Dear design office,

We sell robot arm and leg kits to university labs and small robot builders from our catalogue. We need a geared servo joint: one body with motor, gears and drive electronics that bolts between two links. We expect to sell 2,000 a year.

Each joint must carry 3 kg at 300 mm from its axis, link included. That means 9 N m continuously at 72 rpm, 18 N m for short peaks, and 90 rpm at light load. Moments that tilt the output can be as large as the driving torque. It must turn without end. Free play at 300 mm must stay under 0.6 mm, or students' arms will wobble.

The supply is 24 V, 84 W continuous per joint. Six joints share one RS485 bus, and each address is set by hand from outside. The joint must report its output angle at switch-on without a homing move, in steps of 0.05 degrees or finer.

Keep it within 60 mm diameter, 60 mm length and 400 g. Our links are aluminium. The rear link covers only the rim of the back face and brings six M2.5 screws on a 48 mm circle, so cables must leave sideways. The output link has six M3 screws on a 22 mm circle, two opposite 3 mm dowels on the same circle, midway between screws, and a 14 mm spigot.

Use is indoors and dry, 5 to 35 °C, but parcels may reach -10 °C. A lab must be able to change the electronics without soldering, and take the gears out for fresh grease.

Building one should cost us no more than 180 dollars. We are a precision machining shop and assemble by hand. We can pay for a few dedicated tools, but not for a mould or die for the whole body.

Regards,
Product manager, robot kits

## Design

**What the arm asks of the joint**

3 kg at 300 mm is 3 × 9.81 × 0.3 = 8.8 N m, so the 9 N m rating is a holding load and 18 N m covers starts and catches. At 72 rpm, 9 N m is 68 W of output. With 84 W going in, only about 16 W may be lost in gears, winding, iron and electronics.

Play of 0.6 mm at 300 mm is 6.9 arcmin. I design for 6. The rear screw circle sets the body: an M2.5 thread on 48 mm with 1.25 mm of metal outside it gives 53 mm.

**A motor that fills the bore**

The rotor can turn inside the stator or round it. With 7 mm slots and 2 mm of iron behind them, a stator filling the 47.6 mm motor space would leave an inner rotor of 14.8 mm radius. An outer rotor puts the gap at 20 mm. Torque goes roughly with the radius squared, so the inner rotor gives about 55% for the same length. The outer rotor wins.

The stator is 40 mm across and 9.8 mm high, with 24 teeth. The rotor has 28 magnets in a steel yoke, 0.28 mm off the teeth. At 0.082 N m/A, 3.5 A gives 0.082 × 3.5 × 36 × 0.92 = 9.5 N m through a 36:1 reducer at an estimated 92%. The peak needs 6.6 A. On 24 V the flange should reach about 95 rpm unloaded and 82 rpm under 9 N m.

At rated speed the iron sees 605 Hz, so the sheets are 0.35 mm electrical steel. 56,000 sheets a year pay for a small stamping die.

**36:1 in two equal stages**

A single planetary stage of 36:1 inside a 40 mm ring would need a sun of 1.1 mm pitch diameter. A bought strain-wave set has less play, but would take a large share of the 180 dollars. Two planetary stages of 6:1 fit: suns of 20 teeth, planets of 40 and one ring of 100, all module 0.4. One ring serves both stages, so it needs one broach and one set-up.

At peak the second sun carries 18 / 6 = 3 N m, or 250 N on each of three planets at 4 mm radius. Contact stress there is about 1,230 MPa, so suns and planets are 16MnCr5, hobbed and case hardened, with their fits and races ground afterwards. The ring's hollow flanks see about 550 MPa. It is broached in tempered 42CrMo4 and gets no heat afterwards, so it stays round.

Each second planet puts 500 N on its 4 mm pin. Held at one end, with the load 3.8 mm out, the pin would bend at 500 × 3.8 / 6.3 = 300 MPa and lean about 0.01 mm across the planet's face, which crowds the load onto one end of the teeth. A bolted back plate therefore holds the far ends. The pin holes in carrier and plate each lie in a 0.012 mm zone, so any plate fits any carrier. The first carrier has no bearing and floats, which shares the load among the planets.

**Play**

The second stage is cut with 0.014 mm of backlash in each of its two meshes: 0.028 / 24 rad = 4.01 arcmin. The first stage has 0.020 mm at its sun and 0.014 at the ring, and adds 0.034 / 24 / 6 rad = 0.81 arcmin. That makes 4.8. Swelling in hardening takes some away and bearing play adds some. The needle cages are matched to race and pin, to leave 0.002 to 0.004 mm. At 12 mm radius that is up to 1.15 arcmin. The first planets' ball bearings have up to 0.013 mm, which adds 0.62 at the output: 6.6 in all before any swelling, over my 6 but under 6.9. This is why the ring is broached so close: tooth spaces 0.006 mm wider would bring the sum to 7.6, which is too much. Free running is to be tested.

**Holding the flange upright**

Two ordinary 30 × 42 × 7 ball bearings would take 14 mm where one crossed roller bearing takes 5. The joint would then use all 60 mm, with no spread between the bearings. The crossed roller bearing, 30 × 41 × 5, bears 2,100 N × 17.5 mm = 37 N m at rest. A ring nut clamps its inner ring. The front screws clamp its outer ring through a chosen shim.

Six radial M2 screws hold the reducer in the barrel. At peak each takes 17.5 / 0.025 / 6 = 117 N from torque and about 240 N from an equal tilt: together some 150 MPa of shear in the thread core. The barrel wall that holds their heads is only 1.5 mm.

**Reading the output from the back**

A sensor at the flange would need a cable past the rotor, which runs 0.8 mm from the wall. Instead a 4 mm stainless rod, pressed into the output carrier, runs back through both hollow suns and carries a magnet over the middle of the board. A ring magnet on the rotor shaft serves a second sensor beside it. Nothing electrical crosses the moving joint, so it turns without end.

**Electronics, cables and heat**

One round board lies behind the stator. The power and bus socket and the set-up socket open at a flat on the side. A four-way switch shows through a window in the cover: three ways give eight addresses, the fourth terminates the bus. The controller, gate driver, RS485 transceiver and capacitors aren't in the model yet and must find room on the board. Two plus and two minus contacts of 3.5 A each carry 7 A.

The motor's leads end in a small moulded plug. Sockets on the board slide onto its pins, so the board comes off without soldering. Six MOSFETs press their heat through a soft pad into the cover; the stator's heat goes through boss and web. Both end in the link.

**How the pieces are made**

- **Housing:** barrel, cover and front ring are 6061, cut from bar or plate and anodised. A die casting would need the large tool we can't have, and its bearing seats would still be bored.
- **Output carrier, back plate and rotor disc:** 7075, turned and milled. The disc is pressed in the steel yoke with 0.04 mm; at -20 °C it shrinks about 0.02 mm more than the yoke, which leaves 0.02 mm before tolerances.
- **First carrier, bearing retainer and shim:** laser cut. The carrier is then reamed and broached.
- **Shaft, studs, yoke, partition, nut and magnet holder:** turned.
- **Bought:** bearings, pins, washers, magnets, screws, sockets and chips.

**Assembly and service**

The bearings go into the barrel, then the wound stator, then the rotor from the front, with wave washer, clip and ring magnet from behind. The reducer is built as a unit, greased, closed by the partition and slid in. Board, pad and cover follow.

For grease, take out the six radial screws. The reducer comes out in one piece, with rod and magnet, and only the first sun stays on the motor shaft; its partition is levered off the sealant and sealed again afterwards. For electronics, take off link and cover and undo three screws. A new board needs its encoders calibrated.

**Check against the brief**

- **9 N m at 72 rpm, 3 kg at 300 mm:** calculated at 9.5 N m on an estimated efficiency; the winding's temperature must be worked out, then steady running tested. The 16 W must leave through a metal link, or the driver cuts back.
- **18 N m peak, and the same in tilt:** the bearing has a factor of two; stress in the thin wall is to be worked out, then wall and radial screws tested.
- **90 rpm at light load:** about 95 calculated; to be tested.
- **84 W:** no margin. Gears take 5.9 W and the cold winding 6.3 W, which leaves at most 4 W for iron and electronics; their loss must be calculated, then tested.
- **Play under 0.6 mm:** calculated at up to 6.6 arcmin or 0.58 mm before tooth tolerances, which must be set; to be tested on each unit. It depends on the close ring and the matched cages.
- **Endless turning:** met.
- **Angle at switch-on:** met, 14 bits or 0.022 degrees against 0.05.
- **Six addresses on RS485:** the switch gives eight; the bus circuit is still to be drawn.
- **Size:** met, 53 mm diameter and 51 mm long against 60 each.
- **Mass:** met, about 350 g of 400.
- **Link interfaces and side cables:** met: M2.5 on 48 mm, M3 and dowels on 22 mm, a 14 mm recess, sockets at the flat.
- **5 to 35 °C, parcels at -10 °C:** the yoke's press keeps about 0.025 mm at -10 °C; its tolerances must be set, and the whole unit is to be tested.
- **Electronics without soldering, gears out for grease:** met.
- **Tooling:** met: a sheet die, a plug mould, a pad cutter and two broaches; none forms the body.
- **180 dollars:** not costed; parts and labour must be priced at 2,000 a year before release. Bar-cut housings, the shared ring and common tooth sizes serve it.

One hazard stays open. There is no brake, so an arm falls when power is cut, by an emergency stop too. We must ask the product manager whether to add one on the rotor shaft. Until the answer is in, the kit's manual must tell the lab to prop the arm before switching it off, and to keep people from under it while it is raised. The switch window is open and no seal touches its shaft, so the joint must stay dry.

design.py (build123d, millimetres) builds the pieces and their assembly, and ends with product, the parts list, where each made piece names the folder of its shop programs. Its other words: bodies: what moves as one, the first standing still; joins: how the copies of a body hold; joints: a tree, each at 0 in the pose drawn; flexible: thin and springy; couples: gears, screws, belts and cables; cables: drawn only; order: each copy with the way it comes from, and how far; show: about six seconds of the product at work; stands: false if it is held, hung or bolted down; mounted: what a wall, door or bench holds; planet: wheels on a carrier; part_of: the larger machine; in_place: wound, tied or threaded where it sits; yearly: how many are made in a year; spec: the ratings, loads, sizes and flows of such a product; drives: what moves each axis; tools: tool points with their payload; tolerances: datums, sizes and fits that matter, by piece. Part 1 of 2:

FILE: design.py
"""Geared servo joint MG4010E-i36: outrunner, two planetary stages of 6:1, two encoders and the driver in one housing."""
import math

from build123d import *


# Each piece has its axis along z, which points to the output, and y up. A name that ends in _Z is a distance from the rear face.
EDGE, LEAD_IN = 0.2, 0.3
SLIP = 0.04  # play of a pilot or a bonded seat, taken off the shaft
PITCH = {2: 0.4, 2.5: 0.45, 3: 0.5}  # ISO 261 coarse threads
CLEARANCE = {2: 2.2, 2.5: 2.7}  # ISO 273 fine clearance holes

# Outside
BODY_D = 53
COVER_T, SEAM_Z, FRONT_Z = 3, 38, 45
COVER_CHAMFER, FRONT_CHAMFER = 0.7, 0.5
FLAT_Y = -25
FLAT_END_Z = 8.5
MOUNT_M, MOUNT_HOLE_D, MOUNT_PCD, MOUNTS = 2.5, 3, 48, 6
COVER_M, COVER_PCD, COVER_SCREWS, COVER_ANGLE = 2, 49, 4, 45
COVER_POCKET_W, COVER_POCKET_DEPTH = 4.4, 2
WINDOW_W, WINDOW_H, WINDOW_R, WINDOW_Y = 6.4, 7.2, 0.6, 8.5
RADIAL_M, RADIAL_SCREWS, RADIAL_Z, RADIAL_SINK_D = 2, 6, 34.5, 4.8
FRONT_SCREWS, FRONT_ANGLE = 6, 30
NOTCH_W, NOTCH_DEPTH, NOTCH_FILLET = 5, 2.5, 0.8
FRONT_M, FRONT_PCD, NOTCH_PCD = 2, 46.6, 47.6
NOSE_D, NOSE_Z, NOSE_CHAMFER, FLANGE_Z = 45, 49.5, 2.5, 51

# Board room
COVER_FLOOR, COVER_ROOM_D, COVER_SPIGOT, ROOM_D = 1.2, 41.4, 1, 43
BOARD_D, BOARD_T, BOARD_Z = 41, 1.2, 3.3
TAB_W, TAB_Y, TAB_R = 15.4, -24.8, 1  # the board's tongue under the sockets
GATE_W, SETUP_GATE_W, GATE_R = 16.4, 11, 0.5  # openings for the sockets
BOARD_M, BOARD_PCD, BOARD_ANGLES = 2, 36, (90, 236, 304)
LUG_W, LUG_FILLET = 5, 2.2
REAR_TAP, REAR_DRILL = 5, 5.8  # depth of the barrel's rear threads and their holes
WEB_Z, WEB_T = 7, 1.5
SEAT_Z = BOARD_Z + BOARD_T

# Motor plug: it stands in a slot of the web, and the board's sockets slide onto its pins
LEAD_R, LEAD_SLOT_W, PLUG_PLAY = 17.8, 4.2, 0.1
PHASE_ANGLES, NTC_ANGLES, KEY_ANGLE = (-30, 0, 30), (52, 64), 15
PLUG_Z, PLUG_FLOOR, PLUG_WALL, PLUG_DRAFT = 5.2, 1.6, 0.9, 0.5
KEY_D, KEY_L, KEY_HOLE_D = 1.8, 3.5, 2  # the post that finds the board before the pins do
CONTACT_D, CONTACT_L, CONTACT_CUP_D, CONTACT_CUP_L = 1, 3, 1.7, 1
CONTACT_COLLAR_D, CONTACT_COLLAR_L = 1.4, 0.5  # the plug's floor is moulded between collar and cup
JACK_D, JACK_L, JACK_RIM_D, JACK_RIM_T, JACK_HOLE_D = 1.85, 2.4, 2.3, 0.3, 1.9

# Parts on the board
SWITCH_W, SWITCH_L, SWITCH_H, SWITCH_PITCH, SWITCH_WAYS = 5.4, 6.7, 2.3, 1.27, 4
SOCKET_Y, SOCKET_PITCH = -20.9, 1.5  # Molex Pico-Lock 1.5
FET_X, FET_PITCH, FET_W, FET_H = 11.3, 4, 3.3, 0.8
SENSOR_W, SENSOR_H, ROTOR_SENSOR_X = 3, 0.9, -6
PAD_W, PAD_L, PAD_T, PAD_R = 4, 24, 2, 1.5  # squeezed by a fifth
PAD_NEST, PAD_PLAY = 0.3, 0.1
RELIEF_W, RELIEF_L, RELIEF_R, RELIEF_Y, RELIEF_DEPTH = 15, 12, 2, -23, 0.2  # in the cover, over the power socket

# Motor: 24 slots and 28 poles
STATOR_D, STATOR_BORE, STATOR_FLAT, STATOR_Z = 40, 22, 10.5, 10.5
SHEET_T, SHEETS, SLOTS = 0.35, 28, 24
SLOT_ROOT, TOOTH_W, SHOE_R, SHOE_W, SLOT_FILLET = 13, 1.8, 19.2, 3.9, 0.25
COIL_FROM, COIL_TO, COIL_NARROW, COIL_WIDE, END_TURN = 13.3, 18.9, 3.3, 4.6, 1.5
BOSS_FOOT_D, MOAT_D, LEDGE_Z, MOTOR_BORE = 24, 47.6, 10, 48
POLES, AIR_GAP, MAGNET_T, MAGNET_L, MAGNET_ARC = 28, 0.3, 1.5, 10, 10
YOKE_D, YOKE_L, YOKE_Z, YOKE_PRESS = 46, 12, 10.4, 0.04  # pressed on the disc: still tight at -20 C
COMB_L, COMB_SLOT_W = 1.5, 3.85  # the disc's fingers, which space the magnets and key the yoke
DISC_Z, DISC_T, DISC_RIM_BORE = 22.3, 1.2, 41.4
DISC_HOLES, DISC_HOLE_D, DISC_HOLE_PCD = 6, 8, 29
HUB_D, HUB_BORE, HUB_Z, HUB_END_Z, HUB_PRESS = 13, 9, 20.8, 24.6, 0.03  # on a straight knurl
HUB_BACK_D, MAZE_D, MAZE_GAP, MAZE_Z = 19, 16, 0.25, 22.7  # labyrinth: the partition's collar runs in a groove round the hub
STACK = SHEETS * SHEET_T
BOSS_END_Z = STATOR_Z + STACK
YOKE_BORE = STATOR_D + 2 * (AIR_GAP + MAGNET_T)
SPIGOT_Z = YOKE_Z + MAGNET_L
COMB_Z = SPIGOT_Z - COMB_L
COIL_Z = STATOR_Z - END_TURN

# Rotor shaft and its bearings
SHAFT_D, ROTOR_BEARING_D, ROTOR_BEARING_W = 8, 12, 3.5  # MR128ZZ
BOSS_BORE, ENCODER_ROOM_D = 11, 18
BEARING_SEAT_D, SHAFT_SEAT_D = ROTOR_BEARING_D - 0.01, SHAFT_D - 0.01  # M7 and g5: the inner rings slide under the preload
SHAFT_Z, SHAFT_END_Z, SHAFT_BORE, SHAFT_COLLAR_D = 7, 25.2, 6, 10.5
CLIP_GROOVE_D, CLIP_GROOVE_W, CLIP_T = 7.6, 0.9, 0.8  # DIN 471 for 8 mm
WAVE_GAP, WAVE_FREE, WAVE_T, WAVE_BORE, WAVE_D = 0.5, 0.8, 0.1, 8.1, 10.3  # 4 N of preload
CLIP_Z = STATOR_Z - WAVE_GAP - CLIP_T

# Encoders. The rotor's sensor lies under the ring's inner edge, in over 30 mT both along and across the radius. The ring has 7 pole pairs to the
# motor's 14, and no field near the axis. Its steel holder screens off the output magnet, which leaves 1 mT there: under 4 electrical degrees.
TARGET_Z, TARGET_T = 6.2, 1.5  # both magnets' faces stand 0.8 over their sensors
RING_MAGNET_D, RING_MAGNET_BORE, DISC_MAGNET_D, DISC_MAGNET_T = 16, 12, 3, 2
RING_HOLDER_D, RING_HOLDER_L = 15, 2.8
ROD_SEAT, ROD_CUP_D, ROD_CUP, SUN_BORE = 5, 3.05, 1.2, 4.5  # rod and magnet pass through both suns, and come out with the reducer
ROD_Z = TARGET_Z + DISC_MAGNET_T - ROD_CUP

# Reducer: 1 + 100 / 20 = 6 in each stage
MODULE, PRESSURE_ANGLE, SUN_TEETH, PLANET_TEETH, PLANETS = 0.4, 20, 20, 40, 3
# Backlash is 6 arcmin at most at the output, with the play of the second planets' needles. The ring's meshes and the floating second sun's are cut
# with 0.014, and the first sun's with 0.02; suns and planets swell a little in hardening, and their teeth stay so.
RING_THINNING, PLANET_THINNING, FIRST_SUN_THINNING, SECOND_SUN_THINNING = 0.006, 0.008, 0.012, 0.006  # off each tooth
PARTITION_Z, PARTITION_T, PARTITION_RIM = 23.9, 0.7, 3
GEAR_SEAT_D, GEAR_SEAT_Z, GEAR_NECK_D, GEAR_FILLET, GEAR_FLANGE_Z, GEAR_END_Z = 50, 23.6, 44, 0.8, 32, 41
GEAR_PLAY, GEAR_PRESS = 0.02, 0.02  # the ring gear slides into the barrel, and is tight in the front ring
RADIAL_TAP, RADIAL_DRILL, FRONT_TAP, FRONT_DRILL = 2.8, 3.3, 4.3, 5.2
PIN_D, PLANET_BORE, WASHER_D, WASHER_T = 4, 7, 8, 0.2
RACE_D = PLANET_BORE + 0.005  # JS6; race and pin are gauged, and the cage's needle sort is chosen to leave 0.002 to 0.004 of play
FIRST_FACE, SECOND_FACE, PLANET_PLAY = 3, 7, 0.2
PLANET_BEARING_D, PLANET_HUB_D, SPACER_D = 8, 10, 5.5  # MR84ZZ, as wide as the first planet's teeth
PLANET_SEAT_D = PLANET_BEARING_D - 0.01  # N6
SUN_SHANK_L, SUN_PRESS, SUN_WASHER_D, SUN_WASHER_T, SUN_PLAY = 5, 0.025, 6.5, 0.3, 0.15
CARRIER_Z, CARRIER_T, CARRIER_HUB_D, CARRIER_ARM_W, CARRIER_FILLET = 28.6, 2.5, 15, 8, 3.5
SPLINE_D, SPLINE_BORE, SPLINE_PRESS = 8.2, 7.2, 0.03  # the second sun's shortened teeth
STUD_HEAD_D, STUD_HEAD_T, RIVET_D = 5.2, 0.4, 4.8
PLATE_D, PLATE_T, PLATE_BORE = 32, 2, 10
PLATE_M, PLATE_PCD, PLATE_SINK_D, PLATE_TAP, PLATE_DRILL = 2.5, 24, 5.8, 5.2, 6.4
BAY_D, POST_ROOT_D = 17.8, 17  # room for the planets and the sun between the carrier's posts
DOWEL_HOLE_D = 3.98  # an undersize reamer gives pins, studs and rod their press fit
PIN_POSITION = 0.012  # diameter of the zone for each pin hole's axis, in the output carrier and in its back plate
DOWEL_L, DOWEL_SEAT = 12, 3.1  # the pins end flush with the back plate's rear face; the carrier's holes take up their length of +-0.5
DOWEL_LEAD, DOWEL_TIP_D = 0.6, 3.7  # the tapered ends of ISO 8734, which clear what the reamer leaves above a floor
RING_TEETH = SUN_TEETH + 2 * PLANET_TEETH
STAGE_RATIO = 1 + RING_TEETH / SUN_TEETH
PIN_PCD = MODULE * (SUN_TEETH + PLANET_TEETH)
SUN_TIP_D, PLANET_TIP_D, RING_TIP_D = MODULE * (SUN_TEETH + 2), MODULE * (PLANET_TEETH + 2), MODULE * (RING_TEETH - 2)
GEAR_Z = PARTITION_Z + PARTITION_T
POST_H = SECOND_FACE + 2 * WASHER_T + PLANET_PLAY
POST_Z = GEAR_END_Z - POST_H
PLATE_Z = POST_Z - PLATE_T
FIRST_PLANET_Z = CARRIER_Z - WASHER_T - FIRST_FACE
STUD_Z = FIRST_PLANET_Z - STUD_HEAD_T
SECOND_PLANET_Z = POST_Z + (POST_H - SECOND_FACE) / 2
FIRST_SUN_L = SUN_SHANK_L + CARRIER_Z - SUN_WASHER_T - SUN_PLAY - SHAFT_END_Z
SECOND_SUN_L = GEAR_END_Z - SUN_WASHER_T - SUN_PLAY - CARRIER_Z

# Output. The crossed roller bearing (C0 about 2.1 kN on a circle of 35) bears 37 N m of tilt at rest; the flange is rated for 9, and 18 at peak.
FLANGE_D, OUTPUT_BEARING_D, OUTPUT_BEARING_W = 30, 41, 5  # RAU3005
FLANGE_SEAT_D, OUTPUT_SEAT_D = FLANGE_D - 0.01, OUTPUT_BEARING_D - 0.01  # g5, which leaves the aluminium room to grow, and M6
LIP_D, RETAINER_D, RETAINER_T = 37.3, 40.7, 0.8
SHIM_T, SHIM_PLAY = 0.2, 0.2  # the shim is chosen from 0.1 to 0.5, so that the front screws clamp the outer ring
NUT_D, NUT_FOOT_D, NUT_FOOT, NUT_PITCH = 37, 33, 0.3, 0.5  # M30 x 0.5; its rim makes a gap seal of 0.15 in the front ring's lip
NUT_HOLES, NUT_HOLE_D, NUT_HOLE_PCD, NUT_HOLE_DEPTH = 4, 1.5, 33.6, 1.5  # for a pin spanner
RUN_OUT_W, FLANGE_END_D = 1, 29.2  # the thread's relief, and the flange beyond the thread
FLANGE_M, FLANGE_PCD, FLANGE_HOLES, FLANGE_TAP, FLANGE_DRILL = 3, 22, 6, 6, 7.5
FLANGE_DOWEL_D, FLANGE_DOWEL_DEPTH, PILOT_D, PILOT_DEPTH = 3, 4, 14, 3
OUTPUT_BEARING_Z = GEAR_END_Z + RETAINER_T
SHIM_Z = OUTPUT_BEARING_Z + OUTPUT_BEARING_W
LIP_Z = SHIM_Z + SHIM_T
NUT_T = NOSE_Z - SHIM_Z
THREAD_Z = SHIM_Z + RUN_OUT_W / 2

# Screw heads: diameter, height, key or recess
CAP_HEAD = {2: (3.8, 2, 1.5)}  # ISO 4762
SUNK_HEAD = {2: (3.8, 0.3, 2), 2.5: (4.7, 0.4, 2.9)}  # ISO 7046; the height is that of the rim
PAN_HEAD = {2: (4, 1.6, 2)}  # ISO 7045


def polar(r, angle):
    return r * math.cos(math.radians(angle)), r * math.sin(math.radians(angle))


def spaced(count, start=0):
    return [start + 360 * k / count for k in range(count)]


def circle_of(pcd, angles):
    return [polar(pcd / 2, a) for a in angles]


MOUNT_XY = circle_of(MOUNT_PCD, spaced(MOUNTS))
COVER_XY = circle_of(COVER_PCD, spaced(COVER_SCREWS, COVER_ANGLE))
FRONT_XY = circle_of(FRONT_PCD, spaced(FRONT_SCREWS, FRONT_ANGLE))
BOARD_XY = circle_of(BOARD_PCD, BOARD_ANGLES)
PHASE_XY, NTC_XY = circle_of(2 * LEAD_R, PHASE_ANGLES), circle_of(2 * LEAD_R, NTC_ANGLES)
CONTACT_XY, KEY_XY = PHASE_XY + NTC_XY, polar(LEAD_R, KEY_ANGLE)
NUT_XY = circle_of(NUT_HOLE_PCD, spaced(NUT_HOLES, 180 / NUT_HOLES))
PIN_XY = circle_of(PIN_PCD, spaced(PLANETS))
POST_XY = circle_of(PLATE_PCD, spaced(PLANETS, 180 / PLANETS))
FLANGE_XY = circle_of(FLANGE_PCD, spaced(FLANGE_HOLES, 180 / FLANGE_HOLES))
FLANGE_DOWEL_XY = circle_of(FLANGE_PCD, spaced(2))
FET_XY = [(FET_X, FET_PITCH * (k - 2.5)) for k in range(6)]


def contour(*corners, origin=0):
    """The half section of a turned piece as (radius, z), from corners (diameter, z) or (diameter, z, chamfer)."""
    at = [Vector(c[0] / 2, c[1] - origin) for c in corners]
    points = []
    for k, corner in enumerate(corners):
        ways = [(at[n % len(at)] - at[k]).normalized() * corner[2] for n in (k - 1, k + 1)] if len(corner) > 2 else [Vector()]
        points += [(round((at[k] + way).X, 4), round((at[k] + way).Y, 4)) for way in ways]
    return points


def half_section(points):
    with BuildSketch(Plane.XZ) as section:
        Polygon(*points, align=None)
    return section.sketch


def flank(teeth, root, tip, thinning, steps=2):
    """Points (radius, degrees from the tooth's middle) up one involute flank."""
    pitch, alpha = MODULE * teeth / 2, math.radians(PRESSURE_ANGLE)
    base = pitch * math.cos(alpha)
    at_base = (math.pi * MODULE / 2 - thinning) / (2 * pitch) + math.tan(alpha) - alpha
    low, high = (math.sqrt((max(r, base) / base) ** 2 - 1) for r in (root, tip))
    rolls = [low + (high - low) * k / steps for k in range(steps + 1)]
    points = [(base * math.hypot(1, t), math.degrees(at_base - t + math.atan(t))) for t in rolls]
    return [(root, math.degrees(at_base))] * (root < base) + points


def toothed(teeth, root, tip, thinning, turn=0):
    """The outline of an involute wheel with a tooth at the angle turn."""
    side = flank(teeth, root, tip, thinning)
    with BuildLine() as tooth:
        for hand in (-1, 1):
            points = [polar(r, hand * a) for r, a in side]
            ThreePointArc(*points[-3:])
            if len(points) > 3:
                Line(*points[:2])
        ThreePointArc(*[polar(tip, hand * side[-1][1]) for hand in (-1, 0, 1)])
        ThreePointArc(*[polar(root, a) for a in (side[0][1], 180 / teeth, 360 / teeth - side[0][1])])
    with BuildSketch() as wheel:
        make_face([edge.rotate(Axis.Z, a) for a in spaced(teeth, turn) for edge in tooth.edges()])
    return wheel.sketch


def spur(teeth, thinning):
    """Teeth that run out past the blank, whose turned rim is their tip."""
    return toothed(teeth, MODULE * (teeth / 2 - 1.25), MODULE * (teeth / 2 + 1.1), thinning)


RING_SPACES = (RING_TEETH, RING_TIP_D / 2 - 0.05, MODULE * (RING_TEETH / 2 + 1.25), -RING_THINNING, 180 / RING_TEETH)
SPLINE_SPACES = (SUN_TEETH, SPLINE_BORE / 2 - 0.05, SPLINE_D / 2, SECOND_SUN_THINNING, 0)


def open_pockets(pcd, count, angle, width):
    """Screw pockets that run out through the rim."""
    with BuildSketch() as pockets:
        with PolarLocations((pcd + width) / 2, count, angle):
            SlotCenterToCenter(width, width)
    return pockets.sketch


def radial(r, angle, z):
    """A place on a cylinder, with its z pointing outward."""
    return Rot(0, 0, angle) * Pos(r, 0, z) * Rot(0, 90, 0)


# ---------------------------------------------------------------- housing

def gate(width):
    """The way from the board's room out to the flat."""
    with BuildSketch() as way:
        Rectangle(width, 0.6 * BODY_D, align=(Align.CENTER, Align.MAX))
    return way.sketch


def room_with_gate(d):
    with BuildSketch() as room:
        Circle(d / 2)
        add(gate(GATE_W))
        fillet([v for v in room.vertices() if -d / 2 < v.Y < -GATE_W / 2], GATE_R)
    return room.sketch


def room_between_lugs():
    with BuildSketch() as room:
        Circle(ROOM_D / 2)
        for angle in BOARD_ANGLES:
            add(open_pockets(BOARD_PCD, 1, angle, LUG_W), mode=Mode.SUBTRACT)
        fillet([v for v in room.vertices() if math.hypot(v.X, v.Y) > ROOM_D / 2 - EDGE and abs(v.Y) > EDGE], LUG_FILLET)
        add(gate(SETUP_GATE_W))
    return room.sketch


def lead_slot(width=LEAD_SLOT_W):
    with BuildSketch() as slot:
        with BuildLine(mode=Mode.PRIVATE):
            way = CenterArc((0, 0), LEAD_R, PHASE_ANGLES[0], NTC_ANGLES[-1] - PHASE_ANGLES[0])
        SlotArc(way, width)
    return slot.sketch


def stator_seat(play=0):
    """The stator's bore, with the flat that clocks it."""
    with BuildSketch() as seat:
        Circle((STATOR_BORE - play) / 2)
        with Locations((0, STATOR_FLAT - play / 2)):
            Rectangle(STATOR_BORE, STATOR_BORE, align=(Align.CENTER, Align.MIN), mode=Mode.SUBTRACT)
    return seat.sketch


def cover_outline():
    with BuildSketch() as outline:
        Circle(BODY_D / 2)
        with Locations((0, FLAT_Y)):
            Rectangle(BODY_D, BODY_D, align=(Align.CENTER, Align.MAX), mode=Mode.SUBTRACT)
    return outline.sketch


def pad_nest():
    with BuildSketch() as nest:
        with Locations((FET_X, 0)):
            RectangleRounded(PAD_W + 2 * PAD_PLAY, PAD_L + 2 * PAD_PLAY, PAD_R + PAD_PLAY)
    return nest.sketch


def window():
    with BuildSketch() as opening:
        with Locations((0, WINDOW_Y)):
            RectangleRounded(WINDOW_W, WINDOW_H, WINDOW_R)
    return opening.sketch


def socket_relief():
    with BuildSketch() as relief:
        with Locations((0, RELIEF_Y)):
            RectangleRounded(RELIEF_W, RELIEF_L, RELIEF_R)
    return relief.sketch


def make_rear_cover():
    with BuildPart() as cover:
        extrude(cover_outline(), COVER_T)
        chamfer(cover.edges().group_by(Axis.Z)[0], COVER_CHAMFER)
        with BuildSketch(Plane.XY.offset(COVER_T)):  # spigot that centres it in the barrel
            Circle(ROOM_D / 2 - SLIP)
        extrude(amount=COVER_SPIGOT)
        chamfer(cover.edges().group_by(Axis.Z)[-1], LEAD_IN)
        with BuildSketch(Plane.XY.offset(COVER_FLOOR)):  # room for the board's parts
            add(room_with_gate(COVER_ROOM_D))
        extrude(amount=COVER_T, mode=Mode.SUBTRACT)
        with BuildSketch(Plane.XY.offset(COVER_FLOOR)):  # nest for the thermal pad
            add(pad_nest())
        extrude(amount=-PAD_NEST, mode=Mode.SUBTRACT)
        with BuildSketch(Plane.XY.offset(COVER_FLOOR)):  # headroom for the power socket
            add(socket_relief())
        extrude(amount=-RELIEF_DEPTH, mode=Mode.SUBTRACT)
        with BuildSketch():  # switch window and screw holes
            add(window())
            with Locations(*MOUNT_XY):
                Circle(MOUNT_HOLE_D / 2)
            with Locations(*COVER_XY):
                Circle(CLEARANCE[COVER_M] / 2)
        extrude(amount=COVER_T, mode=Mode.SUBTRACT)
        extrude(open_pockets(COVER_PCD, COVER_SCREWS, COVER_ANGLE, COVER_POCKET_W), COVER_POCKET_DEPTH, mode=Mode.SUBTRACT)
        chamfer([edge for mouth in cover.faces().sort_by(Axis.Z)[0].inner_wires() for edge in mouth.edges()], EDGE)
    return cover.part


BARREL = contour(
    (BODY_D, COVER_T, EDGE / 2), (BODY_D, SEAM_Z, EDGE / 2), (GEAR_SEAT_D, SEAM_Z, LEAD_IN), (GEAR_SEAT_D, GEAR_SEAT_Z),
    (MOTOR_BORE, GEAR_SEAT_Z), (MOTOR_BORE, BOSS_END_Z), (BEARING_SEAT_D, BOSS_END_Z, LEAD_IN),
    (BEARING_SEAT_D, BOSS_END_Z - ROTOR_BEARING_W), (BOSS_BORE, BOSS_END_Z - ROTOR_BEARING_W),
    (BOSS_BORE, STATOR_Z + ROTOR_BEARING_W), (BEARING_SEAT_D, STATOR_Z + ROTOR_BEARING_W), (BEARING_SEAT_D, STATOR_Z, LEAD_IN),
    (ENCODER_ROOM_D, STATOR_Z), (ENCODER_ROOM_D, SEAT_Z), (ROOM_D, SEAT_Z), (ROOM_D, COVER_T, LEAD_IN), origin=COVER_T)


def make_barrel():
    level = lambda z: Plane.XY.offset(z - COVER_T)
    with BuildPart() as barrel:
        revolve(half_section(BARREL), Axis.Z)
        with BuildSketch(level(STATOR_Z)):  # moat for the motor round the stator's boss
            Circle(MOAT_D / 2)
            add(stator_seat(SLIP), mode=Mode.SUBTRACT)
        extrude(amount=STACK, mode=Mode.SUBTRACT)
        boss_end = barrel.faces().filter_by(Plane.XY).sort_by_distance((STATOR_BORE / 2 - 1, 0, BOSS_END_Z - COVER_T))[0]
        chamfer(boss_end.outer_wire().edges(), LEAD_IN)
        for d, z in ((MOAT_D, LEDGE_Z), (ROOM_D, WEB_Z + WEB_T)):
            with BuildSketch(level(z)):
                Circle(d / 2)
                Circle(BOSS_FOOT_D / 2, mode=Mode.SUBTRACT)
            extrude(amount=STATOR_Z - z, mode=Mode.SUBTRACT)
        extrude(room_between_lugs(), WEB_Z - COVER_T, mode=Mode.SUBTRACT)
        extrude(room_with_gate(ROOM_D), SEAT_Z - COVER_T, mode=Mode.SUBTRACT)
        with BuildSketch():  # flat at the sockets
            with Locations((0, FLAT_Y)):
                Rectangle(BODY_D, BODY_D, align=(Align.CENTER, Align.MAX))
        extrude(amount=FLAT_END_Z - COVER_T, mode=Mode.SUBTRACT)
        with BuildSketch(level(WEB_Z)):  # slot for the motor's plug
            add(lead_slot())
        extrude(amount=WEB_T, dir=(0, 0, 1), mode=Mode.SUBTRACT)
        with BuildSketch():  # threads for the link and the cover
            with Locations(*MOUNT_XY):
                Circle(MOUNT_M / 2)
            with Locations(*COVER_XY):
                Circle(COVER_M / 2)
        extrude(amount=REAR_DRILL, mode=Mode.SUBTRACT)
        with Locations(*BOARD_XY):  # threads for the board
            Hole(BOARD_M / 2)
        with Locations(*[radial(BODY_D / 2, a, RADIAL_Z - COVER_T) for a in spaced(RADIAL_SCREWS)]):
            CounterSinkHole(CLEARANCE[RADIAL_M] / 2, RADIAL_SINK_D / 2, BODY_D - GEAR_SEAT_D, 90)
    return barrel.part


FRONT_RING = contour(
    (BODY_D, SEAM_Z, EDGE / 2), (BODY_D, FRONT_Z, FRONT_CHAMFER), (NOSE_D, FRONT_Z), (NOSE_D, NOSE_Z, NOSE_CHAMFER),
    (LIP_D, NOSE_Z, LEAD_IN), (LIP_D, LIP_Z), (OUTPUT_SEAT_D, LIP_Z), (OUTPUT_SEAT_D, GEAR_END_Z, LEAD_IN),
    (GEAR_SEAT_D, GEAR_END_Z), (GEAR_SEAT_D, SEAM_Z, LEAD_IN), origin=SEAM_Z)


def notched_rim():
    with BuildSketch() as rim:
        Circle(BODY_D / 2)
        add(open_pockets(NOTCH_PCD, FRONT_SCREWS, FRONT_ANGLE, NOTCH_W), mode=Mode.SUBTRACT)
        fillet([v for v in rim.vertices() if math.hypot(v.X, v.Y) > BODY_D / 2 - EDGE and abs(v.Y) > EDGE], NOTCH_FILLET)
    return rim.sketch


def make_front_ring():
    with BuildPart() as ring:
        revolve(half_section(FRONT_RING), Axis.Z)
        with BuildSketch(Plane.XY.offset(FRONT_Z - NOTCH_DEPTH - SEAM_Z)):
            Circle(BODY_D)
            add(notched_rim(), mode=Mode.SUBTRACT)
        extrude(amount=NOSE_Z - FRONT_Z + NOTCH_DEPTH, mode=Mode.SUBTRACT)
        with Locations(*FRONT_XY):
            Hole(CLEARANCE[FRONT_M] / 2)
    return ring.part


PARTITION_BORE, COLLAR_D = HUB_D + 2 * MAZE_GAP, MAZE_D - 2 * MAZE_GAP
PARTITION = contour(
    (GEAR_SEAT_D - 2 * SLIP, PARTITION_Z, LEAD_IN), (GEAR_SEAT_D - 2 * SLIP, PARTITION_Z + PARTITION_RIM, EDGE),
    (GEAR_NECK_D, PARTITION_Z + PARTITION_RIM, LEAD_IN), (GEAR_NECK_D, GEAR_Z), (PARTITION_BORE, GEAR_Z), (PARTITION_BORE, MAZE_Z, LEAD_IN),
    (COLLAR_D, MAZE_Z, EDGE), (COLLAR_D, PARTITION_Z), origin=MAZE_Z)


def make_partition():
    with BuildPart() as partition:  # keeps the grease from the motor
        revolve(half_section(PARTITION), Axis.Z)
    return partition.part


def make_bearing_retainer():
    with BuildPart() as retainer:
        with BuildSketch():
            Circle(RETAINER_D / 2)
            Circle(LIP_D / 2, mode=Mode.SUBTRACT)
        extrude(amount=RETAINER_T)
    return retainer.part


def make_outer_shim():
    with BuildPart() as shim:  # between the outer ring and the front ring's lip
        with BuildSketch():
            Circle((OUTPUT_BEARING_D - SHIM_PLAY) / 2)
            Circle(LIP_D / 2, mode=Mode.SUBTRACT)
        extrude(amount=SHIM_T)
    return shim.part


BEARING_NUT = contour(
    (NUT_FOOT_D, 0), (NUT_FOOT_D, NUT_FOOT), (NUT_D, NUT_FOOT, EDGE), (NUT_D, NUT_T, EDGE), (FLANGE_D, NUT_T), (FLANGE_D, 0))


def make_bearing_nut():
    with BuildPart() as nut:  # clamps the inner ring against the carrier's collar
        revolve(half_section(BEARING_NUT), Axis.Z)
        with Locations(*[(x, y, NUT_T) for x, y in NUT_XY]):
            Hole(NUT_HOLE_D / 2, NUT_HOLE_DEPTH)
    return nut.part


# ---------------------------------------------------------------- motor

def slot_corners(angle=0):
    """The slot that follows the tooth at that angle, as (x, y, corner radius)."""
    side = [(SLOT_ROOT, TOOTH_W / 2, SLOT_FILLET), (SHOE_R, TOOTH_W / 2, SLOT_FILLET), (SHOE_R, SHOE_W / 2, 0), (STATOR_D / 2 + 0.5, SHOE_W / 2, 0)]
    side = [(math.hypot(x, y), math.degrees(math.atan2(y, x)), r) for x, y, r in side]
    return [(*polar(d, angle + a), r) for d, a, r in side] + [(*polar(d, angle + 360 / SLOTS - a), r) for d, a, r in side[::-1]]


def make_lamination():
    with BuildSketch() as slot:
        Polygon(*[c[:2] for c in slot_corners()], align=None)
        fillet([slot.vertices().sort_by_distance((x, y, 0))[0] for x, y, r in slot_corners() if r], SLOT_FILLET)
    with BuildPart() as sheet:
        with BuildSketch():
            Circle(STATOR_D / 2)
            add(stator_seat(), mode=Mode.SUBTRACT)
            with PolarLocations(0, SLOTS):
                add(slot.sketch, mode=Mode.SUBTRACT)
        extrude(amount=SHEET_T)
    return sheet.part


def make_winding():
    with BuildPart() as coil:
        for r, width in ((COIL_FROM, COIL_NARROW), (COIL_TO, COIL_WIDE)):
            with BuildSketch(Plane.YZ.offset(r)):
                with Locations((0, STACK / 2)):
                    RectangleRounded(width, STACK + 2 * END_TURN, (width - TOOTH_W) / 2)
        loft(ruled=True)
        Box(STATOR_D, TOOTH_W, STACK, align=(Align.CENTER, Align.CENTER, Align.MIN), mode=Mode.SUBTRACT)
    with BuildPart() as winding:
        with BuildSketch(Plane.XY.offset(-EDGE)):  # the wires from coil to coil and the star point
            Circle(COIL_FROM + EDGE)
            Circle(BOSS_FOOT_D / 2 + 2 * EDGE, mode=Mode.SUBTRACT)
        extrude(amount=2 * EDGE - END_TURN)
        with PolarLocations(0, SLOTS):
            add(coil.part)
    return winding.part


PLUG_W, PLUG_H = LEAD_SLOT_W - 2 * PLUG_PLAY, COIL_Z - PLUG_Z


def plug_hollow():
    with BuildPart() as hollow:
        with BuildSketch(Plane.XY.offset(PLUG_FLOOR)):
            add(lead_slot(PLUG_W - 2 * PLUG_WALL))
        extrude(amount=PLUG_H, dir=(0, 0, 1))
        fillet(hollow.edges().group_by(Axis.Z)[0], EDGE)
    return hollow.part


def make_motor_plug():
    with BuildPart() as plug:  # a tray moulded round five pins, to which the leads are soldered; it is bonded on the coils' ends
        with BuildSketch(Plane.XY.offset(PLUG_H)):
            add(lead_slot(PLUG_W))
        extrude(amount=PLUG_H, dir=(0, 0, -1))
        draft(plug.faces().filter_by(GeomType.CYLINDER), Plane.XY.offset(PLUG_H), -PLUG_DRAFT)
        chamfer(plug.edges().group_by(Axis.Z)[0], LEAD_IN)
        add(plug_hollow(), mode=Mode.SUBTRACT)
        with Locations(*CONTACT_XY):
            add(make_plug_pin(), mode=Mode.SUBTRACT)
        with BuildSketch():
            with Locations(KEY_XY):
                Circle(KEY_D / 2)
        extrude(amount=-KEY_L, taper=PLUG_DRAFT)
        chamfer(plug.edges().group_by(Axis.Z)[0], 2 * EDGE)
        fillet(plug.edges().filter_by(GeomType.CIRCLE).sort_by_distance((*KEY_XY, 0))[0], EDGE)
    return plug.part


def make_rotor_magnet():
    with BuildPart() as magnet:
        with BuildSketch(Plane.XZ):
            with Locations((YOKE_BORE / 2 - SLIP / 2, 0)):
                Rectangle(MAGNET_T, MAGNET_L, align=(Align.MAX, Align.MIN))
        revolve(axis=Axis.Z, revolution_arc=MAGNET_ARC)
    return magnet.part


ROTOR_YOKE = contour((YOKE_D, 0, EDGE), (YOKE_D, YOKE_L, EDGE), (YOKE_BORE, YOKE_L, LEAD_IN), (YOKE_BORE, 0, LEAD_IN))


def make_rotor_yoke():
    with BuildPart() as yoke:
        revolve(half_section(ROTOR_YOKE), Axis.Z)
    return yoke.part


ROTOR_DISC = contour(
    (YOKE_BORE + YOKE_PRESS, COMB_Z, LEAD_IN), (YOKE_BORE + YOKE_PRESS, YOKE_Z + YOKE_L), (YOKE_D, YOKE_Z + YOKE_L),
    (YOKE_D, DISC_Z + DISC_T, EDGE), (HUB_D, DISC_Z + DISC_T), (HUB_D, HUB_END_Z, EDGE), (HUB_BORE, HUB_END_Z, LEAD_IN),
    (HUB_BORE, HUB_Z), (HUB_BACK_D, HUB_Z), (HUB_BACK_D, DISC_Z), (DISC_RIM_BORE, DISC_Z), (DISC_RIM_BORE, COMB_Z), origin=COMB_Z)


def make_rotor_disc():
    with BuildPart() as disc:
        revolve(half_section(ROTOR_DISC), Axis.Z)
        with PolarLocations(DISC_HOLE_PCD / 2, DISC_HOLES):
            Hole(DISC_HOLE_D / 2)
        with BuildSketch():  # a slot for each magnet's end
            with PolarLocations(DISC_RIM_BORE / 2, POLES, MAGNET_ARC / 2):
                Rectangle(2 * MAGNET_T, COMB_SLOT_W)
        extrude(amount=COMB_L, mode=Mode.SUBTRACT)
        with BuildSketch(Plane.XY.offset(DISC_Z - COMB_Z)):  # the labyrinth's groove
            Circle(MAZE_D / 2)
            Circle(HUB_D / 2, mode=Mode.SUBTRACT)
        extrude(amount=DISC_T, mode=Mode.SUBTRACT)
    return disc.part


CLIP_GROOVE_Z = CLIP_Z + CLIP_T - CLIP_GROOVE_W
ROTOR_SHAFT = contour(
    (SHAFT_D - SLIP, SHAFT_Z, LEAD_IN), (SHAFT_D - SLIP, CLIP_GROOVE_Z), (SHAFT_SEAT_D, CLIP_Z + CLIP_T), (SHAFT_SEAT_D, BOSS_END_Z),
    (HUB_BORE + HUB_PRESS, BOSS_END_Z, EDGE / 2), (HUB_BORE + HUB_PRESS, HUB_END_Z), (SHAFT_COLLAR_D, HUB_END_Z),
    (SHAFT_COLLAR_D, SHAFT_END_Z, EDGE), (SHAFT_BORE, SHAFT_END_Z, LEAD_IN), (SHAFT_BORE, SHAFT_Z), origin=SHAFT_Z)


def make_rotor_shaft():
    with BuildPart() as shaft:
        revolve(half_section(ROTOR_SHAFT), Axis.Z)
        with BuildSketch(Plane.XY.offset(CLIP_GROOVE_Z - SHAFT_Z)):
            Circle(SHAFT_D)
            Circle(CLIP_GROOVE_D / 2, mode=Mode.SUBTRACT)
        extrude(amount=CLIP_GROOVE_W, mode=Mode.SUBTRACT)
    return shaft.part


# ---------------------------------------------------------------- reducer

RING_GEAR = contour(
    (GEAR_NECK_D - 2 * SLIP, GEAR_Z, LEAD_IN), (GEAR_NECK_D - 2 * SLIP, GEAR_FLANGE_Z), (GEAR_SEAT_D - GEAR_PLAY, GEAR_FLANGE_Z, LEAD_IN),
    (GEAR_SEAT_D - GEAR_PLAY, SEAM_Z), (GEAR_SEAT_D + GEAR_PRESS, SEAM_Z + LEAD_IN), (GEAR_SEAT_D + GEAR_PRESS, GEAR_END_Z, LEAD_IN),
    (RING_TIP_D, GEAR_END_Z), (RING_TIP_D, GEAR_Z, LEAD_IN), origin=GEAR_Z)


def make_ring_gear():
    length = GEAR_END_Z - GEAR_Z
    with BuildPart() as ring:  # shared by both stages
        revolve(half_section(RING_GEAR), Axis.Z)
        fillet(ring.edges().filter_by(GeomType.CIRCLE).sort_by_distance((GEAR_NECK_D / 2, 0, GEAR_FLANGE_Z - GEAR_Z))[0], GEAR_FILLET)
        with Locations(*[(x, y, length) for x, y in FRONT_XY]):
            Hole(FRONT_M / 2, FRONT_DRILL)
        with Locations(*[radial(GEAR_SEAT_D / 2, a, RADIAL_Z - GEAR_Z) for a in spaced(RADIAL_SCREWS)]):
            Hole(RADIAL_M / 2, RADIAL_DRILL)
        extrude(toothed(*RING_SPACES), length, dir=(0, 0, 1), mode=Mode.SUBTRACT)
    return ring.part


FIRST_SUN = contour(
    (SHAFT_BORE + SUN_PRESS, 0, LEAD_IN), (SHAFT_BORE + SUN_PRESS, SUN_SHANK_L), (SUN_TIP_D, SUN_SHANK_L),
    (SUN_TIP_D, FIRST_SUN_L, LEAD_IN), (SUN_BORE, FIRST_SUN_L, LEAD_IN), (SUN_BORE, 0))


def make_first_sun():
    with BuildPart() as sun:
        revolve(half_section(FIRST_SUN), Axis.Z)
        extrude(spur(SUN_TEETH, FIRST_SUN_THINNING), FIRST_SUN_L, dir=(0, 0, 1), mode=Mode.INTERSECT)
    return sun.part


SECOND_SUN = contour(
    (SPLINE_D + SPLINE_PRESS, 0, LEAD_IN), (SPLINE_D + SPLINE_PRESS, CARRIER_T), (SUN_TIP_D, CARRIER_T),
    (SUN_TIP_D, SECOND_SUN_L, LEAD_IN), (SUN_BORE, SECOND_SUN_L, LEAD_IN), (SUN_BORE, 0))


def make_second_sun():
    with BuildPart() as sun:  # its shortened teeth are the spline in the first carrier
        revolve(half_section(SECOND_SUN), Axis.Z)
        extrude(spur(SUN_TEETH, SECOND_SUN_THINNING), SECOND_SUN_L, dir=(0, 0, 1), mode=Mode.INTERSECT)
    return sun.part


FIRST_PLANET = contour(
    (PLANET_HUB_D, -STUD_HEAD_T), (PLANET_HUB_D, 0), (PLANET_TIP_D, 0, EDGE), (PLANET_TIP_D, FIRST_FACE, EDGE),
    (PLANET_SEAT_D, FIRST_FACE, LEAD_IN), (PLANET_SEAT_D, 0), (PLANET_BORE, 0), (PLANET_BORE, -STUD_HEAD_T), origin=-STUD_HEAD_T)


def make_first_planet():
    with BuildPart() as planet:  # its hub is the shoulder for a ball bearing
        revolve(half_section(FIRST_PLANET), Axis.Z)
        extrude(spur(PLANET_TEETH, PLANET_THINNING), STUD_HEAD_T + FIRST_FACE, dir=(0, 0, 1), mode=Mode.INTERSECT)
    return planet.part


SECOND_PLANET = contour((PLANET_TIP_D, 0, EDGE), (PLANET_TIP_D, SECOND_FACE, EDGE), (RACE_D, SECOND_FACE, LEAD_IN), (RACE_D, 0, LEAD_IN))


def make_second_planet():
    with BuildPart() as planet:  # its bore is the needles' race, with over 0.3 of case after grinding
        revolve(half_section(SECOND_PLANET), Axis.Z)
        extrude(spur(PLANET_TEETH, PLANET_THINNING), SECOND_FACE, dir=(0, 0, 1), mode=Mode.INTERSECT)
    return planet.part


def carrier_outline():
    with BuildSketch() as outline:
        Circle(CARRIER_HUB_D / 2)
        with PolarLocations(PIN_PCD / 4, PLANETS):
            SlotCenterToCenter(PIN_PCD / 2, CARRIER_ARM_W)
        fillet([v for v in outline.vertices() if math.hypot(v.X, v.Y) < CARRIER_HUB_D / 2 + EDGE], CARRIER_FILLET)
    return outline.sketch


def make_first_carrier():
    with BuildPart() as carrier:  # floats between the stages
        extrude(carrier_outline(), CARRIER_T)
        with Locations(*[Pos(x, y) * Rot(180, 0, 0) for x, y in PIN_XY]):
            CounterSinkHole(DOWEL_HOLE_D / 2, PIN_D / 2 + EDGE, CARRIER_T, 90)
        with Locations(*[(x, y, CARRIER_T) for x, y in PIN_XY]):
            CounterSinkHole(DOWEL_HOLE_D / 2, RIVET_D / 2, CARRIER_T, 90)
        with Locations((0, 0, CARRIER_T)):
            CounterSinkHole(SPLINE_BORE / 2, SPLINE_D / 2 + EDGE / 2, CARRIER_T, 90)
        extrude(toothed(*SPLINE_SPACES), CARRIER_T, dir=(0, 0, 1), mode=Mode.SUBTRACT)
    return carrier.part


STUD_L = CARRIER_Z + CARRIER_T - STUD_Z
PLANET_STUD = contour(
    (STUD_HEAD_D, 0), (STUD_HEAD_D, STUD_HEAD_T), (PIN_D, STUD_HEAD_T), (PIN_D, STUD_L - (RIVET_D - PIN_D) / 2), (RIVET_D, STUD_L), (0, STUD_L), (0, 0))


def make_planet_stud():
    with BuildPart() as stud:  # pressed into the first carrier and riveted, it clamps a bearing's inner ring
        revolve(half_section(PLANET_STUD), Axis.Z)
    return stud.part


OUTPUT_CARRIER = contour(
    (PLATE_D, POST_Z, EDGE), (PLATE_D, OUTPUT_BEARING_Z), (FLANGE_SEAT_D, OUTPUT_BEARING_Z),
    (FLANGE_SEAT_D, NOSE_Z - (FLANGE_SEAT_D - FLANGE_END_D) / 2), (FLANGE_END_D, NOSE_Z), (FLANGE_END_D, FLANGE_Z, LEAD_IN),
    (PILOT_D, FLANGE_Z, LEAD_IN), (PILOT_D, FLANGE_Z - PILOT_DEPTH), (0, FLANGE_Z - PILOT_DEPTH), (0, POST_Z), origin=POST_Z)


def planet_bays():
    with BuildSketch() as bays:
        Circle(POST_ROOT_D / 2)
        with Locations(*PIN_XY):
            Circle(BAY_D / 2)
    return bays.sketch


def make_output_carrier():
    face = FLANGE_Z - POST_Z
    with BuildPart() as carrier:  # second carrier and output flange in one
        revolve(half_section(OUTPUT_CARRIER), Axis.Z)
        with BuildSketch(Plane.XY.offset(THREAD_Z - POST_Z)):
            Circle(FLANGE_D)
            Circle(FLANGE_END_D / 2, mode=Mode.SUBTRACT)
        extrude(amount=-RUN_OUT_W, mode=Mode.SUBTRACT)
        extrude(planet_bays(), POST_H, mode=Mode.SUBTRACT)
        with Locations(*[Pos(x, y, POST_H) * Rot(180, 0, 0) for x, y in PIN_XY]):
            CounterSinkHole(DOWEL_HOLE_D / 2, PIN_D / 2 + LEAD_IN, DOWEL_SEAT, 90)
        with Locations(Pos(0, 0, POST_H) * Rot(180, 0, 0)):
            CounterSinkHole(DOWEL_HOLE_D / 2, PIN_D / 2 + LEAD_IN, ROD_SEAT, 90)
        with Locations(*POST_XY):
            Hole(PLATE_M / 2, PLATE_DRILL)
        with Locations(*[(x, y, face) for x, y in FLANGE_XY]):
            Hole(FLANGE_M / 2, FLANGE_DRILL)
        with Locations(*[(x, y, face) for x, y in FLANGE_DOWEL_XY]):
            CounterSinkHole(FLANGE_DOWEL_D / 2, FLANGE_DOWEL_D / 2 + LEAD_IN, FLANGE_DOWEL_DEPTH, 90)
    return carrier.part


BACK_PLATE = contour((PLATE_D, 0, EDGE), (PLATE_D, PLATE_T, EDGE), (PLATE_BORE, PLATE_T), (PLATE_BORE, 0, LEAD_IN))


def make_back_plate():
    with BuildPart() as plate:  # holds the far ends of the second planets' pins
        revolve(half_section(BACK_PLATE), Axis.Z)
        with Locations(*[(x, y, PLATE_T) for x, y in PIN_XY]):
            CounterSinkHole(DOWEL_HOLE_D / 2, PIN_D / 2 + EDGE, PLATE_T, 90)
        with Locations(*[Pos(x, y) * Rot(180, 0, 0) for x, y in POST_XY]):
            CounterSinkHole(CLEARANCE[PLATE_M] / 2, PLATE_SINK_D / 2, PLATE_T, 90)
    return plate.part


# ---------------------------------------------------------------- encoders

ROD_L = GEAR_END_Z + ROD_SEAT - ROD_Z
ANGLE_ROD = contour(
    (PIN_D, 0, EDGE), (PIN_D, ROD_L - DOWEL_LEAD), (DOWEL_TIP_D, ROD_L), (0, ROD_L), (0, ROD_CUP), (ROD_CUP_D, ROD_CUP), (ROD_CUP_D, 0))


def make_angle_rod():
    with BuildPart() as rod:  # brings the output's angle back through both suns, to the magnet in its cup
        revolve(half_section(ANGLE_ROD), Axis.Z)
    return rod.part


RING_HOLDER = contour(
    (RING_MAGNET_BORE - SLIP, 0, LEAD_IN), (RING_MAGNET_BORE - SLIP, TARGET_T), (RING_HOLDER_D, TARGET_T), (RING_HOLDER_D, RING_HOLDER_L, EDGE),
    (SHAFT_D, RING_HOLDER_L, LEAD_IN), (SHAFT_D, SHAFT_Z - TARGET_Z), (SHAFT_BORE, SHAFT_Z - TARGET_Z), (SHAFT_BORE, 0))


def make_ring_magnet_holder():
    with BuildPart() as holder:  # the ring's back iron, and the screen between the two magnets
        revolve(half_section(RING_HOLDER), Axis.Z)
    return holder.part


# ---------------------------------------------------------------- driver

def board_outline():
    with BuildSketch() as outline:
        Circle(BOARD_D / 2)
        Rectangle(TAB_W, -TAB_Y, align=(Align.CENTER, Align.MAX))
        fillet([v for v in outline.vertices() if v.Y < -TAB_W / 2], TAB_R)
    return outline.sketch


def make_driver_board():
    with BuildPart() as board:
        extrude(board_outline(), BOARD_T)
        for places, d in ((BOARD_XY, CLEARANCE[BOARD_M]), (CONTACT_XY, JACK_HOLE_D), ([KEY_XY], KEY_HOLE_D)):
            with Locations(*places):
                Hole(d / 2)
    return board.part

def make_thermal_pad():
    with BuildPart() as pad:  # takes the bridge's heat to the cover
        with BuildSketch():
            RectangleRounded(PAD_W, PAD_L, PAD_R)
        extrude(amount=PAD_T)
    return pad.part


# ---------------------------------------------------------------- bought parts

def plain_ring(bore, outside, width, edge=0):
    with BuildPart() as ring:
        with BuildSketch():
            Circle(outside / 2)
            if bore:
                Circle(bore / 2, mode=Mode.SUBTRACT)
        extrude(amount=width)
        if edge:
            chamfer(ring.edges().filter_by(GeomType.CIRCLE), edge)
    return ring.part


def rolling_bearing(bore, outside, width):
    """The inner ring, and the outer ring with its balls or rollers."""
    wall = (outside - bore) * 0.28
    with BuildPart() as inner:
        revolve(half_section(contour((bore + wall, 0), (bore + wall, width), (bore, width, EDGE), (bore, 0, EDGE))), Axis.Z)
    with BuildPart() as outer:
        revolve(half_section(contour(
            (outside, 0, EDGE), (outside, width, EDGE), (outside - wall, width), (outside - wall, width - EDGE),
            (bore + wall + 0.1, width - EDGE), (bore + wall + 0.1, EDGE), (outside - wall, EDGE), (outside - wall, 0))), Axis.Z)
    return inner.part, outer.part


def make_planet_pin():
    with BuildPart() as pin:
        revolve(half_section(contour(
            (DOWEL_TIP_D, 0), (PIN_D, DOWEL_LEAD), (PIN_D, DOWEL_L - DOWEL_LEAD), (DOWEL_TIP_D, DOWEL_L), (0, DOWEL_L), (0, 0))), Axis.Z)
    return pin.part


def make_needle_cage():
    needles, needle_d, rim = 7, (PLANET_BORE - PIN_D) / 2, 1
    with BuildPart() as cage:
        add(plain_ring(PIN_D + 0.1, PLANET_BORE - 0.1, SECOND_FACE - EDGE))
        with BuildSketch(Plane.XY.offset(rim)):
            with PolarLocations((PIN_D + needle_d) / 2, needles):
                Circle(needle_d / 2)
        extrude(amount=SECOND_FACE - EDGE - 2 * rim)
    return cage.part


def cross_recess(width, top):
    with BuildPart() as recess:
        with Locations((0, 0, top)):
            Cone(width / 6, width / 2, width / 2, align=(Align.CENTER, Align.CENTER, Align.MAX))
        with BuildSketch(Plane.XY.offset(top)):
            Rectangle(2 * width, width / 4)
            Rectangle(width / 4, 2 * width)
        extrude(amount=-width, mode=Mode.INTERSECT)
    return recess.part


def cap_screw(m, length):
    head, high, key = CAP_HEAD[m]
    with BuildPart() as screw:
        revolve(half_section(contour((m, -length, EDGE), (m, 0), (head, 0), (head, high, EDGE), (0, high), (0, -length))), Axis.Z)
        with BuildSketch(Plane.XY.offset(high)):
            RegularPolygon(key / 2, 6, major_radius=False)
        extrude(amount=-0.55 * high, mode=Mode.SUBTRACT)
        with BuildSketch():  # straight knurl
            with PolarLocations(head / 2, 24):
                Rectangle(0.1, 0.1, rotation=45)
        extrude(amount=0.7 * high, mode=Mode.SUBTRACT)
    return screw.part


def sunk_depth(m):
    head, rim, _ = SUNK_HEAD[m]
    return rim + (head - m) / 2


def sunk_by(m, countersink):
    """How far a head lies under the mouth of its countersink."""
    head, rim, _ = SUNK_HEAD[m]
    return (countersink - head) / 2 - rim


def sunk_screw(m, length):
    head, rim, recess = SUNK_HEAD[m]
    with BuildPart() as screw:
        revolve(half_section(contour((m, -length, EDGE), (m, -sunk_depth(m)), (head, -rim), (head, 0), (0, 0), (0, -length))), Axis.Z)
        add(cross_recess(recess, 0), mode=Mode.SUBTRACT)
    return screw.part


def pan_screw(m, length):
    head, high, recess = PAN_HEAD[m]
    with BuildPart() as screw:
        revolve(half_section(contour((m, -length, EDGE), (m, 0), (head, 0), (head, high), (0, high), (0, -length))), Axis.Z)
        fillet(screw.edges().filter_by(GeomType.CIRCLE).sort_by(Axis.Z)[-1], high / 2)
        add(cross_recess(recess, high), mode=Mode.SUBTRACT)
    return screw.part


def make_circlip():
    with BuildPart() as clip:  # DIN 471, 8 x 0.8
        with BuildSketch():
            with Locations((-0.3, 0)):
                Circle(5)
            with Locations((5.3, 1.6), (5.3, -1.6)):
                RectangleRounded(3, 2.2, 1)
                Circle(0.6, mode=Mode.SUBTRACT)
            Circle(CLIP_GROOVE_D / 2, mode=Mode.SUBTRACT)
            Rectangle(SHAFT_D, 1.2, align=(Align.MIN, Align.CENTER), mode=Mode.SUBTRACT)
        extrude(amount=CLIP_T)
    return clip.part


def make_wave_washer():
    rise = (WAVE_FREE - WAVE_T) / 2
    rims = [Edge.make_spline([Vector(*polar(d / 2, a), rise * (1 - math.cos(math.radians(3 * a)))) for a in spaced(24)], periodic=True) for d in (WAVE_BORE, WAVE_D)]
    with BuildPart() as washer:  # three waves, at their free height
        extrude(Face.make_surface_from_curves(*rims), WAVE_T, dir=(0, 0, 1))
    return washer.part


def make_dip_switch():
    with BuildPart() as switch:
        Box(SWITCH_W, SWITCH_L, SWITCH_H, align=(Align.CENTER, Align.CENTER, Align.MIN))
        with BuildSketch():  # legs
            with GridLocations(0, SWITCH_PITCH, 1, SWITCH_WAYS):
                Rectangle(8.2, 0.4)
        extrude(amount=0.2)
        with BuildSketch(Plane.XY.offset(SWITCH_H)):  # each slider stands in a well
            with GridLocations(1.9, SWITCH_PITCH, 2, SWITCH_WAYS):
                Rectangle(1, 0.8)
        extrude(amount=-0.5, mode=Mode.SUBTRACT)
    return switch.part


def make_switch_tape():
    with BuildPart() as tape:
        with BuildSketch():
            RectangleRounded(4.6, 6, 0.4)
        extrude(amount=0.1)
        with BuildSketch():  # it rises over the sliders
            with GridLocations(0, SWITCH_PITCH, 1, SWITCH_WAYS):
                RectangleRounded(2.8, 0.8, 0.2)
        extrude(amount=0.2)
    return tape.part


def socket(ways):
    """Molex Pico-Lock 504050, mouth toward -y, with its key rib off the middle."""
    width, back, mouth, high = SOCKET_PITCH * (ways + 2.5), 2.8, -3.3, 2
    with BuildPart() as header:
        with Locations((0, mouth, 0)):
            Box(width, back - mouth, high, align=(Align.CENTER, Align.MIN, Align.MIN))
        with Locations((0, mouth, high / 2)):
            Box(width - 1.6, 4, 1.4, align=(Align.CENTER, Align.MIN, Align.CENTER), mode=Mode.SUBTRACT)
        with Locations((width / 2 - 1.6, mouth, 0)):
            Box(0.5, 4, 0.7, align=(Align.CENTER, Align.MIN, Align.MIN))
        with GridLocations(SOCKET_PITCH, 0, ways, 1):
            with Locations((0, -0.5, high / 2)):
                Box(0.3, 3, 0.6)
            with Locations((0, back, 0.1)):
                Box(0.3, 0.8, 0.2)
    return header.part


def make_plug_pin():
    cup = PLUG_FLOOR + CONTACT_CUP_L
    with BuildPart() as pin:
        revolve(half_section(contour(
            (CONTACT_D, -CONTACT_L, LEAD_IN), (CONTACT_D, 0), (CONTACT_COLLAR_D, 0), (CONTACT_COLLAR_D, CONTACT_COLLAR_L), (CONTACT_D, CONTACT_COLLAR_L),
            (CONTACT_D, PLUG_FLOOR), (CONTACT_CUP_D, PLUG_FLOOR), (CONTACT_CUP_D, cup), (CONTACT_D, cup),
            (CONTACT_D, PLUG_FLOOR + EDGE), (0, PLUG_FLOOR + EDGE), (0, -CONTACT_L))), Axis.Z)
    return pin.part


def make_motor_socket():
    with BuildPart() as jack:
        revolve(half_section(contour(
            (JACK_D, -JACK_L), (JACK_D, 0), (JACK_RIM_D, 0), (JACK_RIM_D, JACK_RIM_T), (CONTACT_D, JACK_RIM_T, 2 * EDGE), (CONTACT_D, -JACK_L))), Axis.Z)
    return jack.part


def chip(width, height):
    with BuildPart() as package:
        Box(width, width, height, align=(Align.CENTER, Align.CENTER, Align.MIN))
    return package.part


# ---------------------------------------------------------------- assembly

AXIS = Plane((0, 0, BODY_D / 2), x_dir=(0, -1, 0), z_dir=(-1, 0, 0))
FRONT, REAR = [-1, 0, 0], [1, 0, 0]
FLIP = Rot(0, 180, 0)
MESH = Rot(0, 0, 180 / PLANET_TEETH)
COVER_SCREW_L, RADIAL_SCREW_L, FRONT_SCREW_L, PLATE_SCREW_L, BOARD_SCREW_L = 5, 3.5, 5, 6, 5
RADIAL_HEAD_R = BODY_D / 2 - sunk_by(RADIAL_M, RADIAL_SINK_D)
NTC_W, NTC_H, NTC_ANGLE = 1.6, 1, sum(NTC_ANGLES) / 2
CUP_Z = PLUG_Z + PLUG_FLOOR + EDGE


def at(z, x=0, y=0):
    return AXIS.location * Pos(x, y, z)


def point(z, x=0, y=0):
    return list(at(z, x, y).position)


if __name__ == "__main__":
    lamination, magnet, stud, cage = make_lamination(), make_rotor_magnet(), make_planet_stud(), make_needle_cage()
    first_planet, second_planet = make_first_planet(), make_second_planet()
    rotor_inner, rotor_outer = rolling_bearing(SHAFT_D, ROTOR_BEARING_D, ROTOR_BEARING_W)
    output_inner, output_outer = rolling_bearing(FLANGE_D, OUTPUT_BEARING_D, OUTPUT_BEARING_W)
    planet_inner, planet_outer = rolling_bearing(PIN_D, PLANET_BEARING_D, FIRST_FACE)
    washer, sun_washer = plain_ring(PIN_D + 0.1, WASHER_D, WASHER_T), plain_ring(PIN_D + 0.2, SUN_WASHER_D, SUN_WASHER_T)
    spacer, dowel = plain_ring(PIN_D + 0.1, SPACER_D, WASHER_T), make_planet_pin()
    plug_pin, motor_socket = make_plug_pin(), make_motor_socket()
    cover_screw, front_screw = cap_screw(COVER_M, COVER_SCREW_L), cap_screw(FRONT_M, FRONT_SCREW_L)
    radial_screw, plate_screw = sunk_screw(RADIAL_M, RADIAL_SCREW_L), sunk_screw(PLATE_M, PLATE_SCREW_L)
    board_screw, mosfet, sensor = pan_screw(BOARD_M, BOARD_SCREW_L), chip(FET_W, FET_H), chip(SENSOR_W, SENSOR_H)
    rotor_seats = (STATOR_Z, BOSS_END_Z - ROTOR_BEARING_W)
    washer_seats = (POST_Z, GEAR_END_Z - WASHER_T)
    assembly = Compound(children=[
        at(COVER_T) * make_barrel(),  # Barrel-1
        at(0) * make_rear_cover(),  # Rear cover-1
        at(SEAM_Z) * make_front_ring(),  # Front ring-1
        *[at(COVER_POCKET_DEPTH, *p) * FLIP * cover_screw for p in COVER_XY],  # Cover screw
        *[at(0) * radial(RADIAL_HEAD_R, a, RADIAL_Z) * radial_screw for a in spaced(RADIAL_SCREWS)],  # Radial screw
        *[at(FRONT_Z - NOTCH_DEPTH, *p) * front_screw for p in FRONT_XY],  # Front screw
        *[at(STATOR_Z + k * SHEET_T) * lamination for k in range(SHEETS)],  # Lamination
        at(STATOR_Z) * make_winding(),  # Stator winding-1
        at(COIL_Z - NTC_H, *polar(LEAD_R, NTC_ANGLE)) * Rot(0, 0, NTC_ANGLE) * chip(NTC_W, NTC_H),  # Thermistor-1
        at(PLUG_Z) * make_motor_plug(),  # Motor plug-1
        *[at(PLUG_Z, *p) * plug_pin for p in CONTACT_XY],  # Plug pin
        at(SHAFT_Z) * make_rotor_shaft(),  # Rotor shaft-1
        at(COMB_Z) * make_rotor_disc(),  # Rotor disc-1
        at(YOKE_Z) * make_rotor_yoke(),  # Rotor yoke-1
        *[at(YOKE_Z) * Rot(0, 0, a) * magnet for a in spaced(POLES)],  # Rotor magnet
        *[at(z) * rotor_inner for z in rotor_seats],  # Rotor bearing inner
        *[at(z) * rotor_outer for z in rotor_seats],  # Rotor bearing outer
        at(STATOR_Z) * FLIP * make_wave_washer(),  # Wave washer-1
        at(CLIP_Z) * Rot(0, 0, 180) * make_circlip(),  # Circlip-1
        at(MAZE_Z) * make_partition(),  # Partition-1
        at(GEAR_Z) * make_ring_gear(),  # Ring gear-1
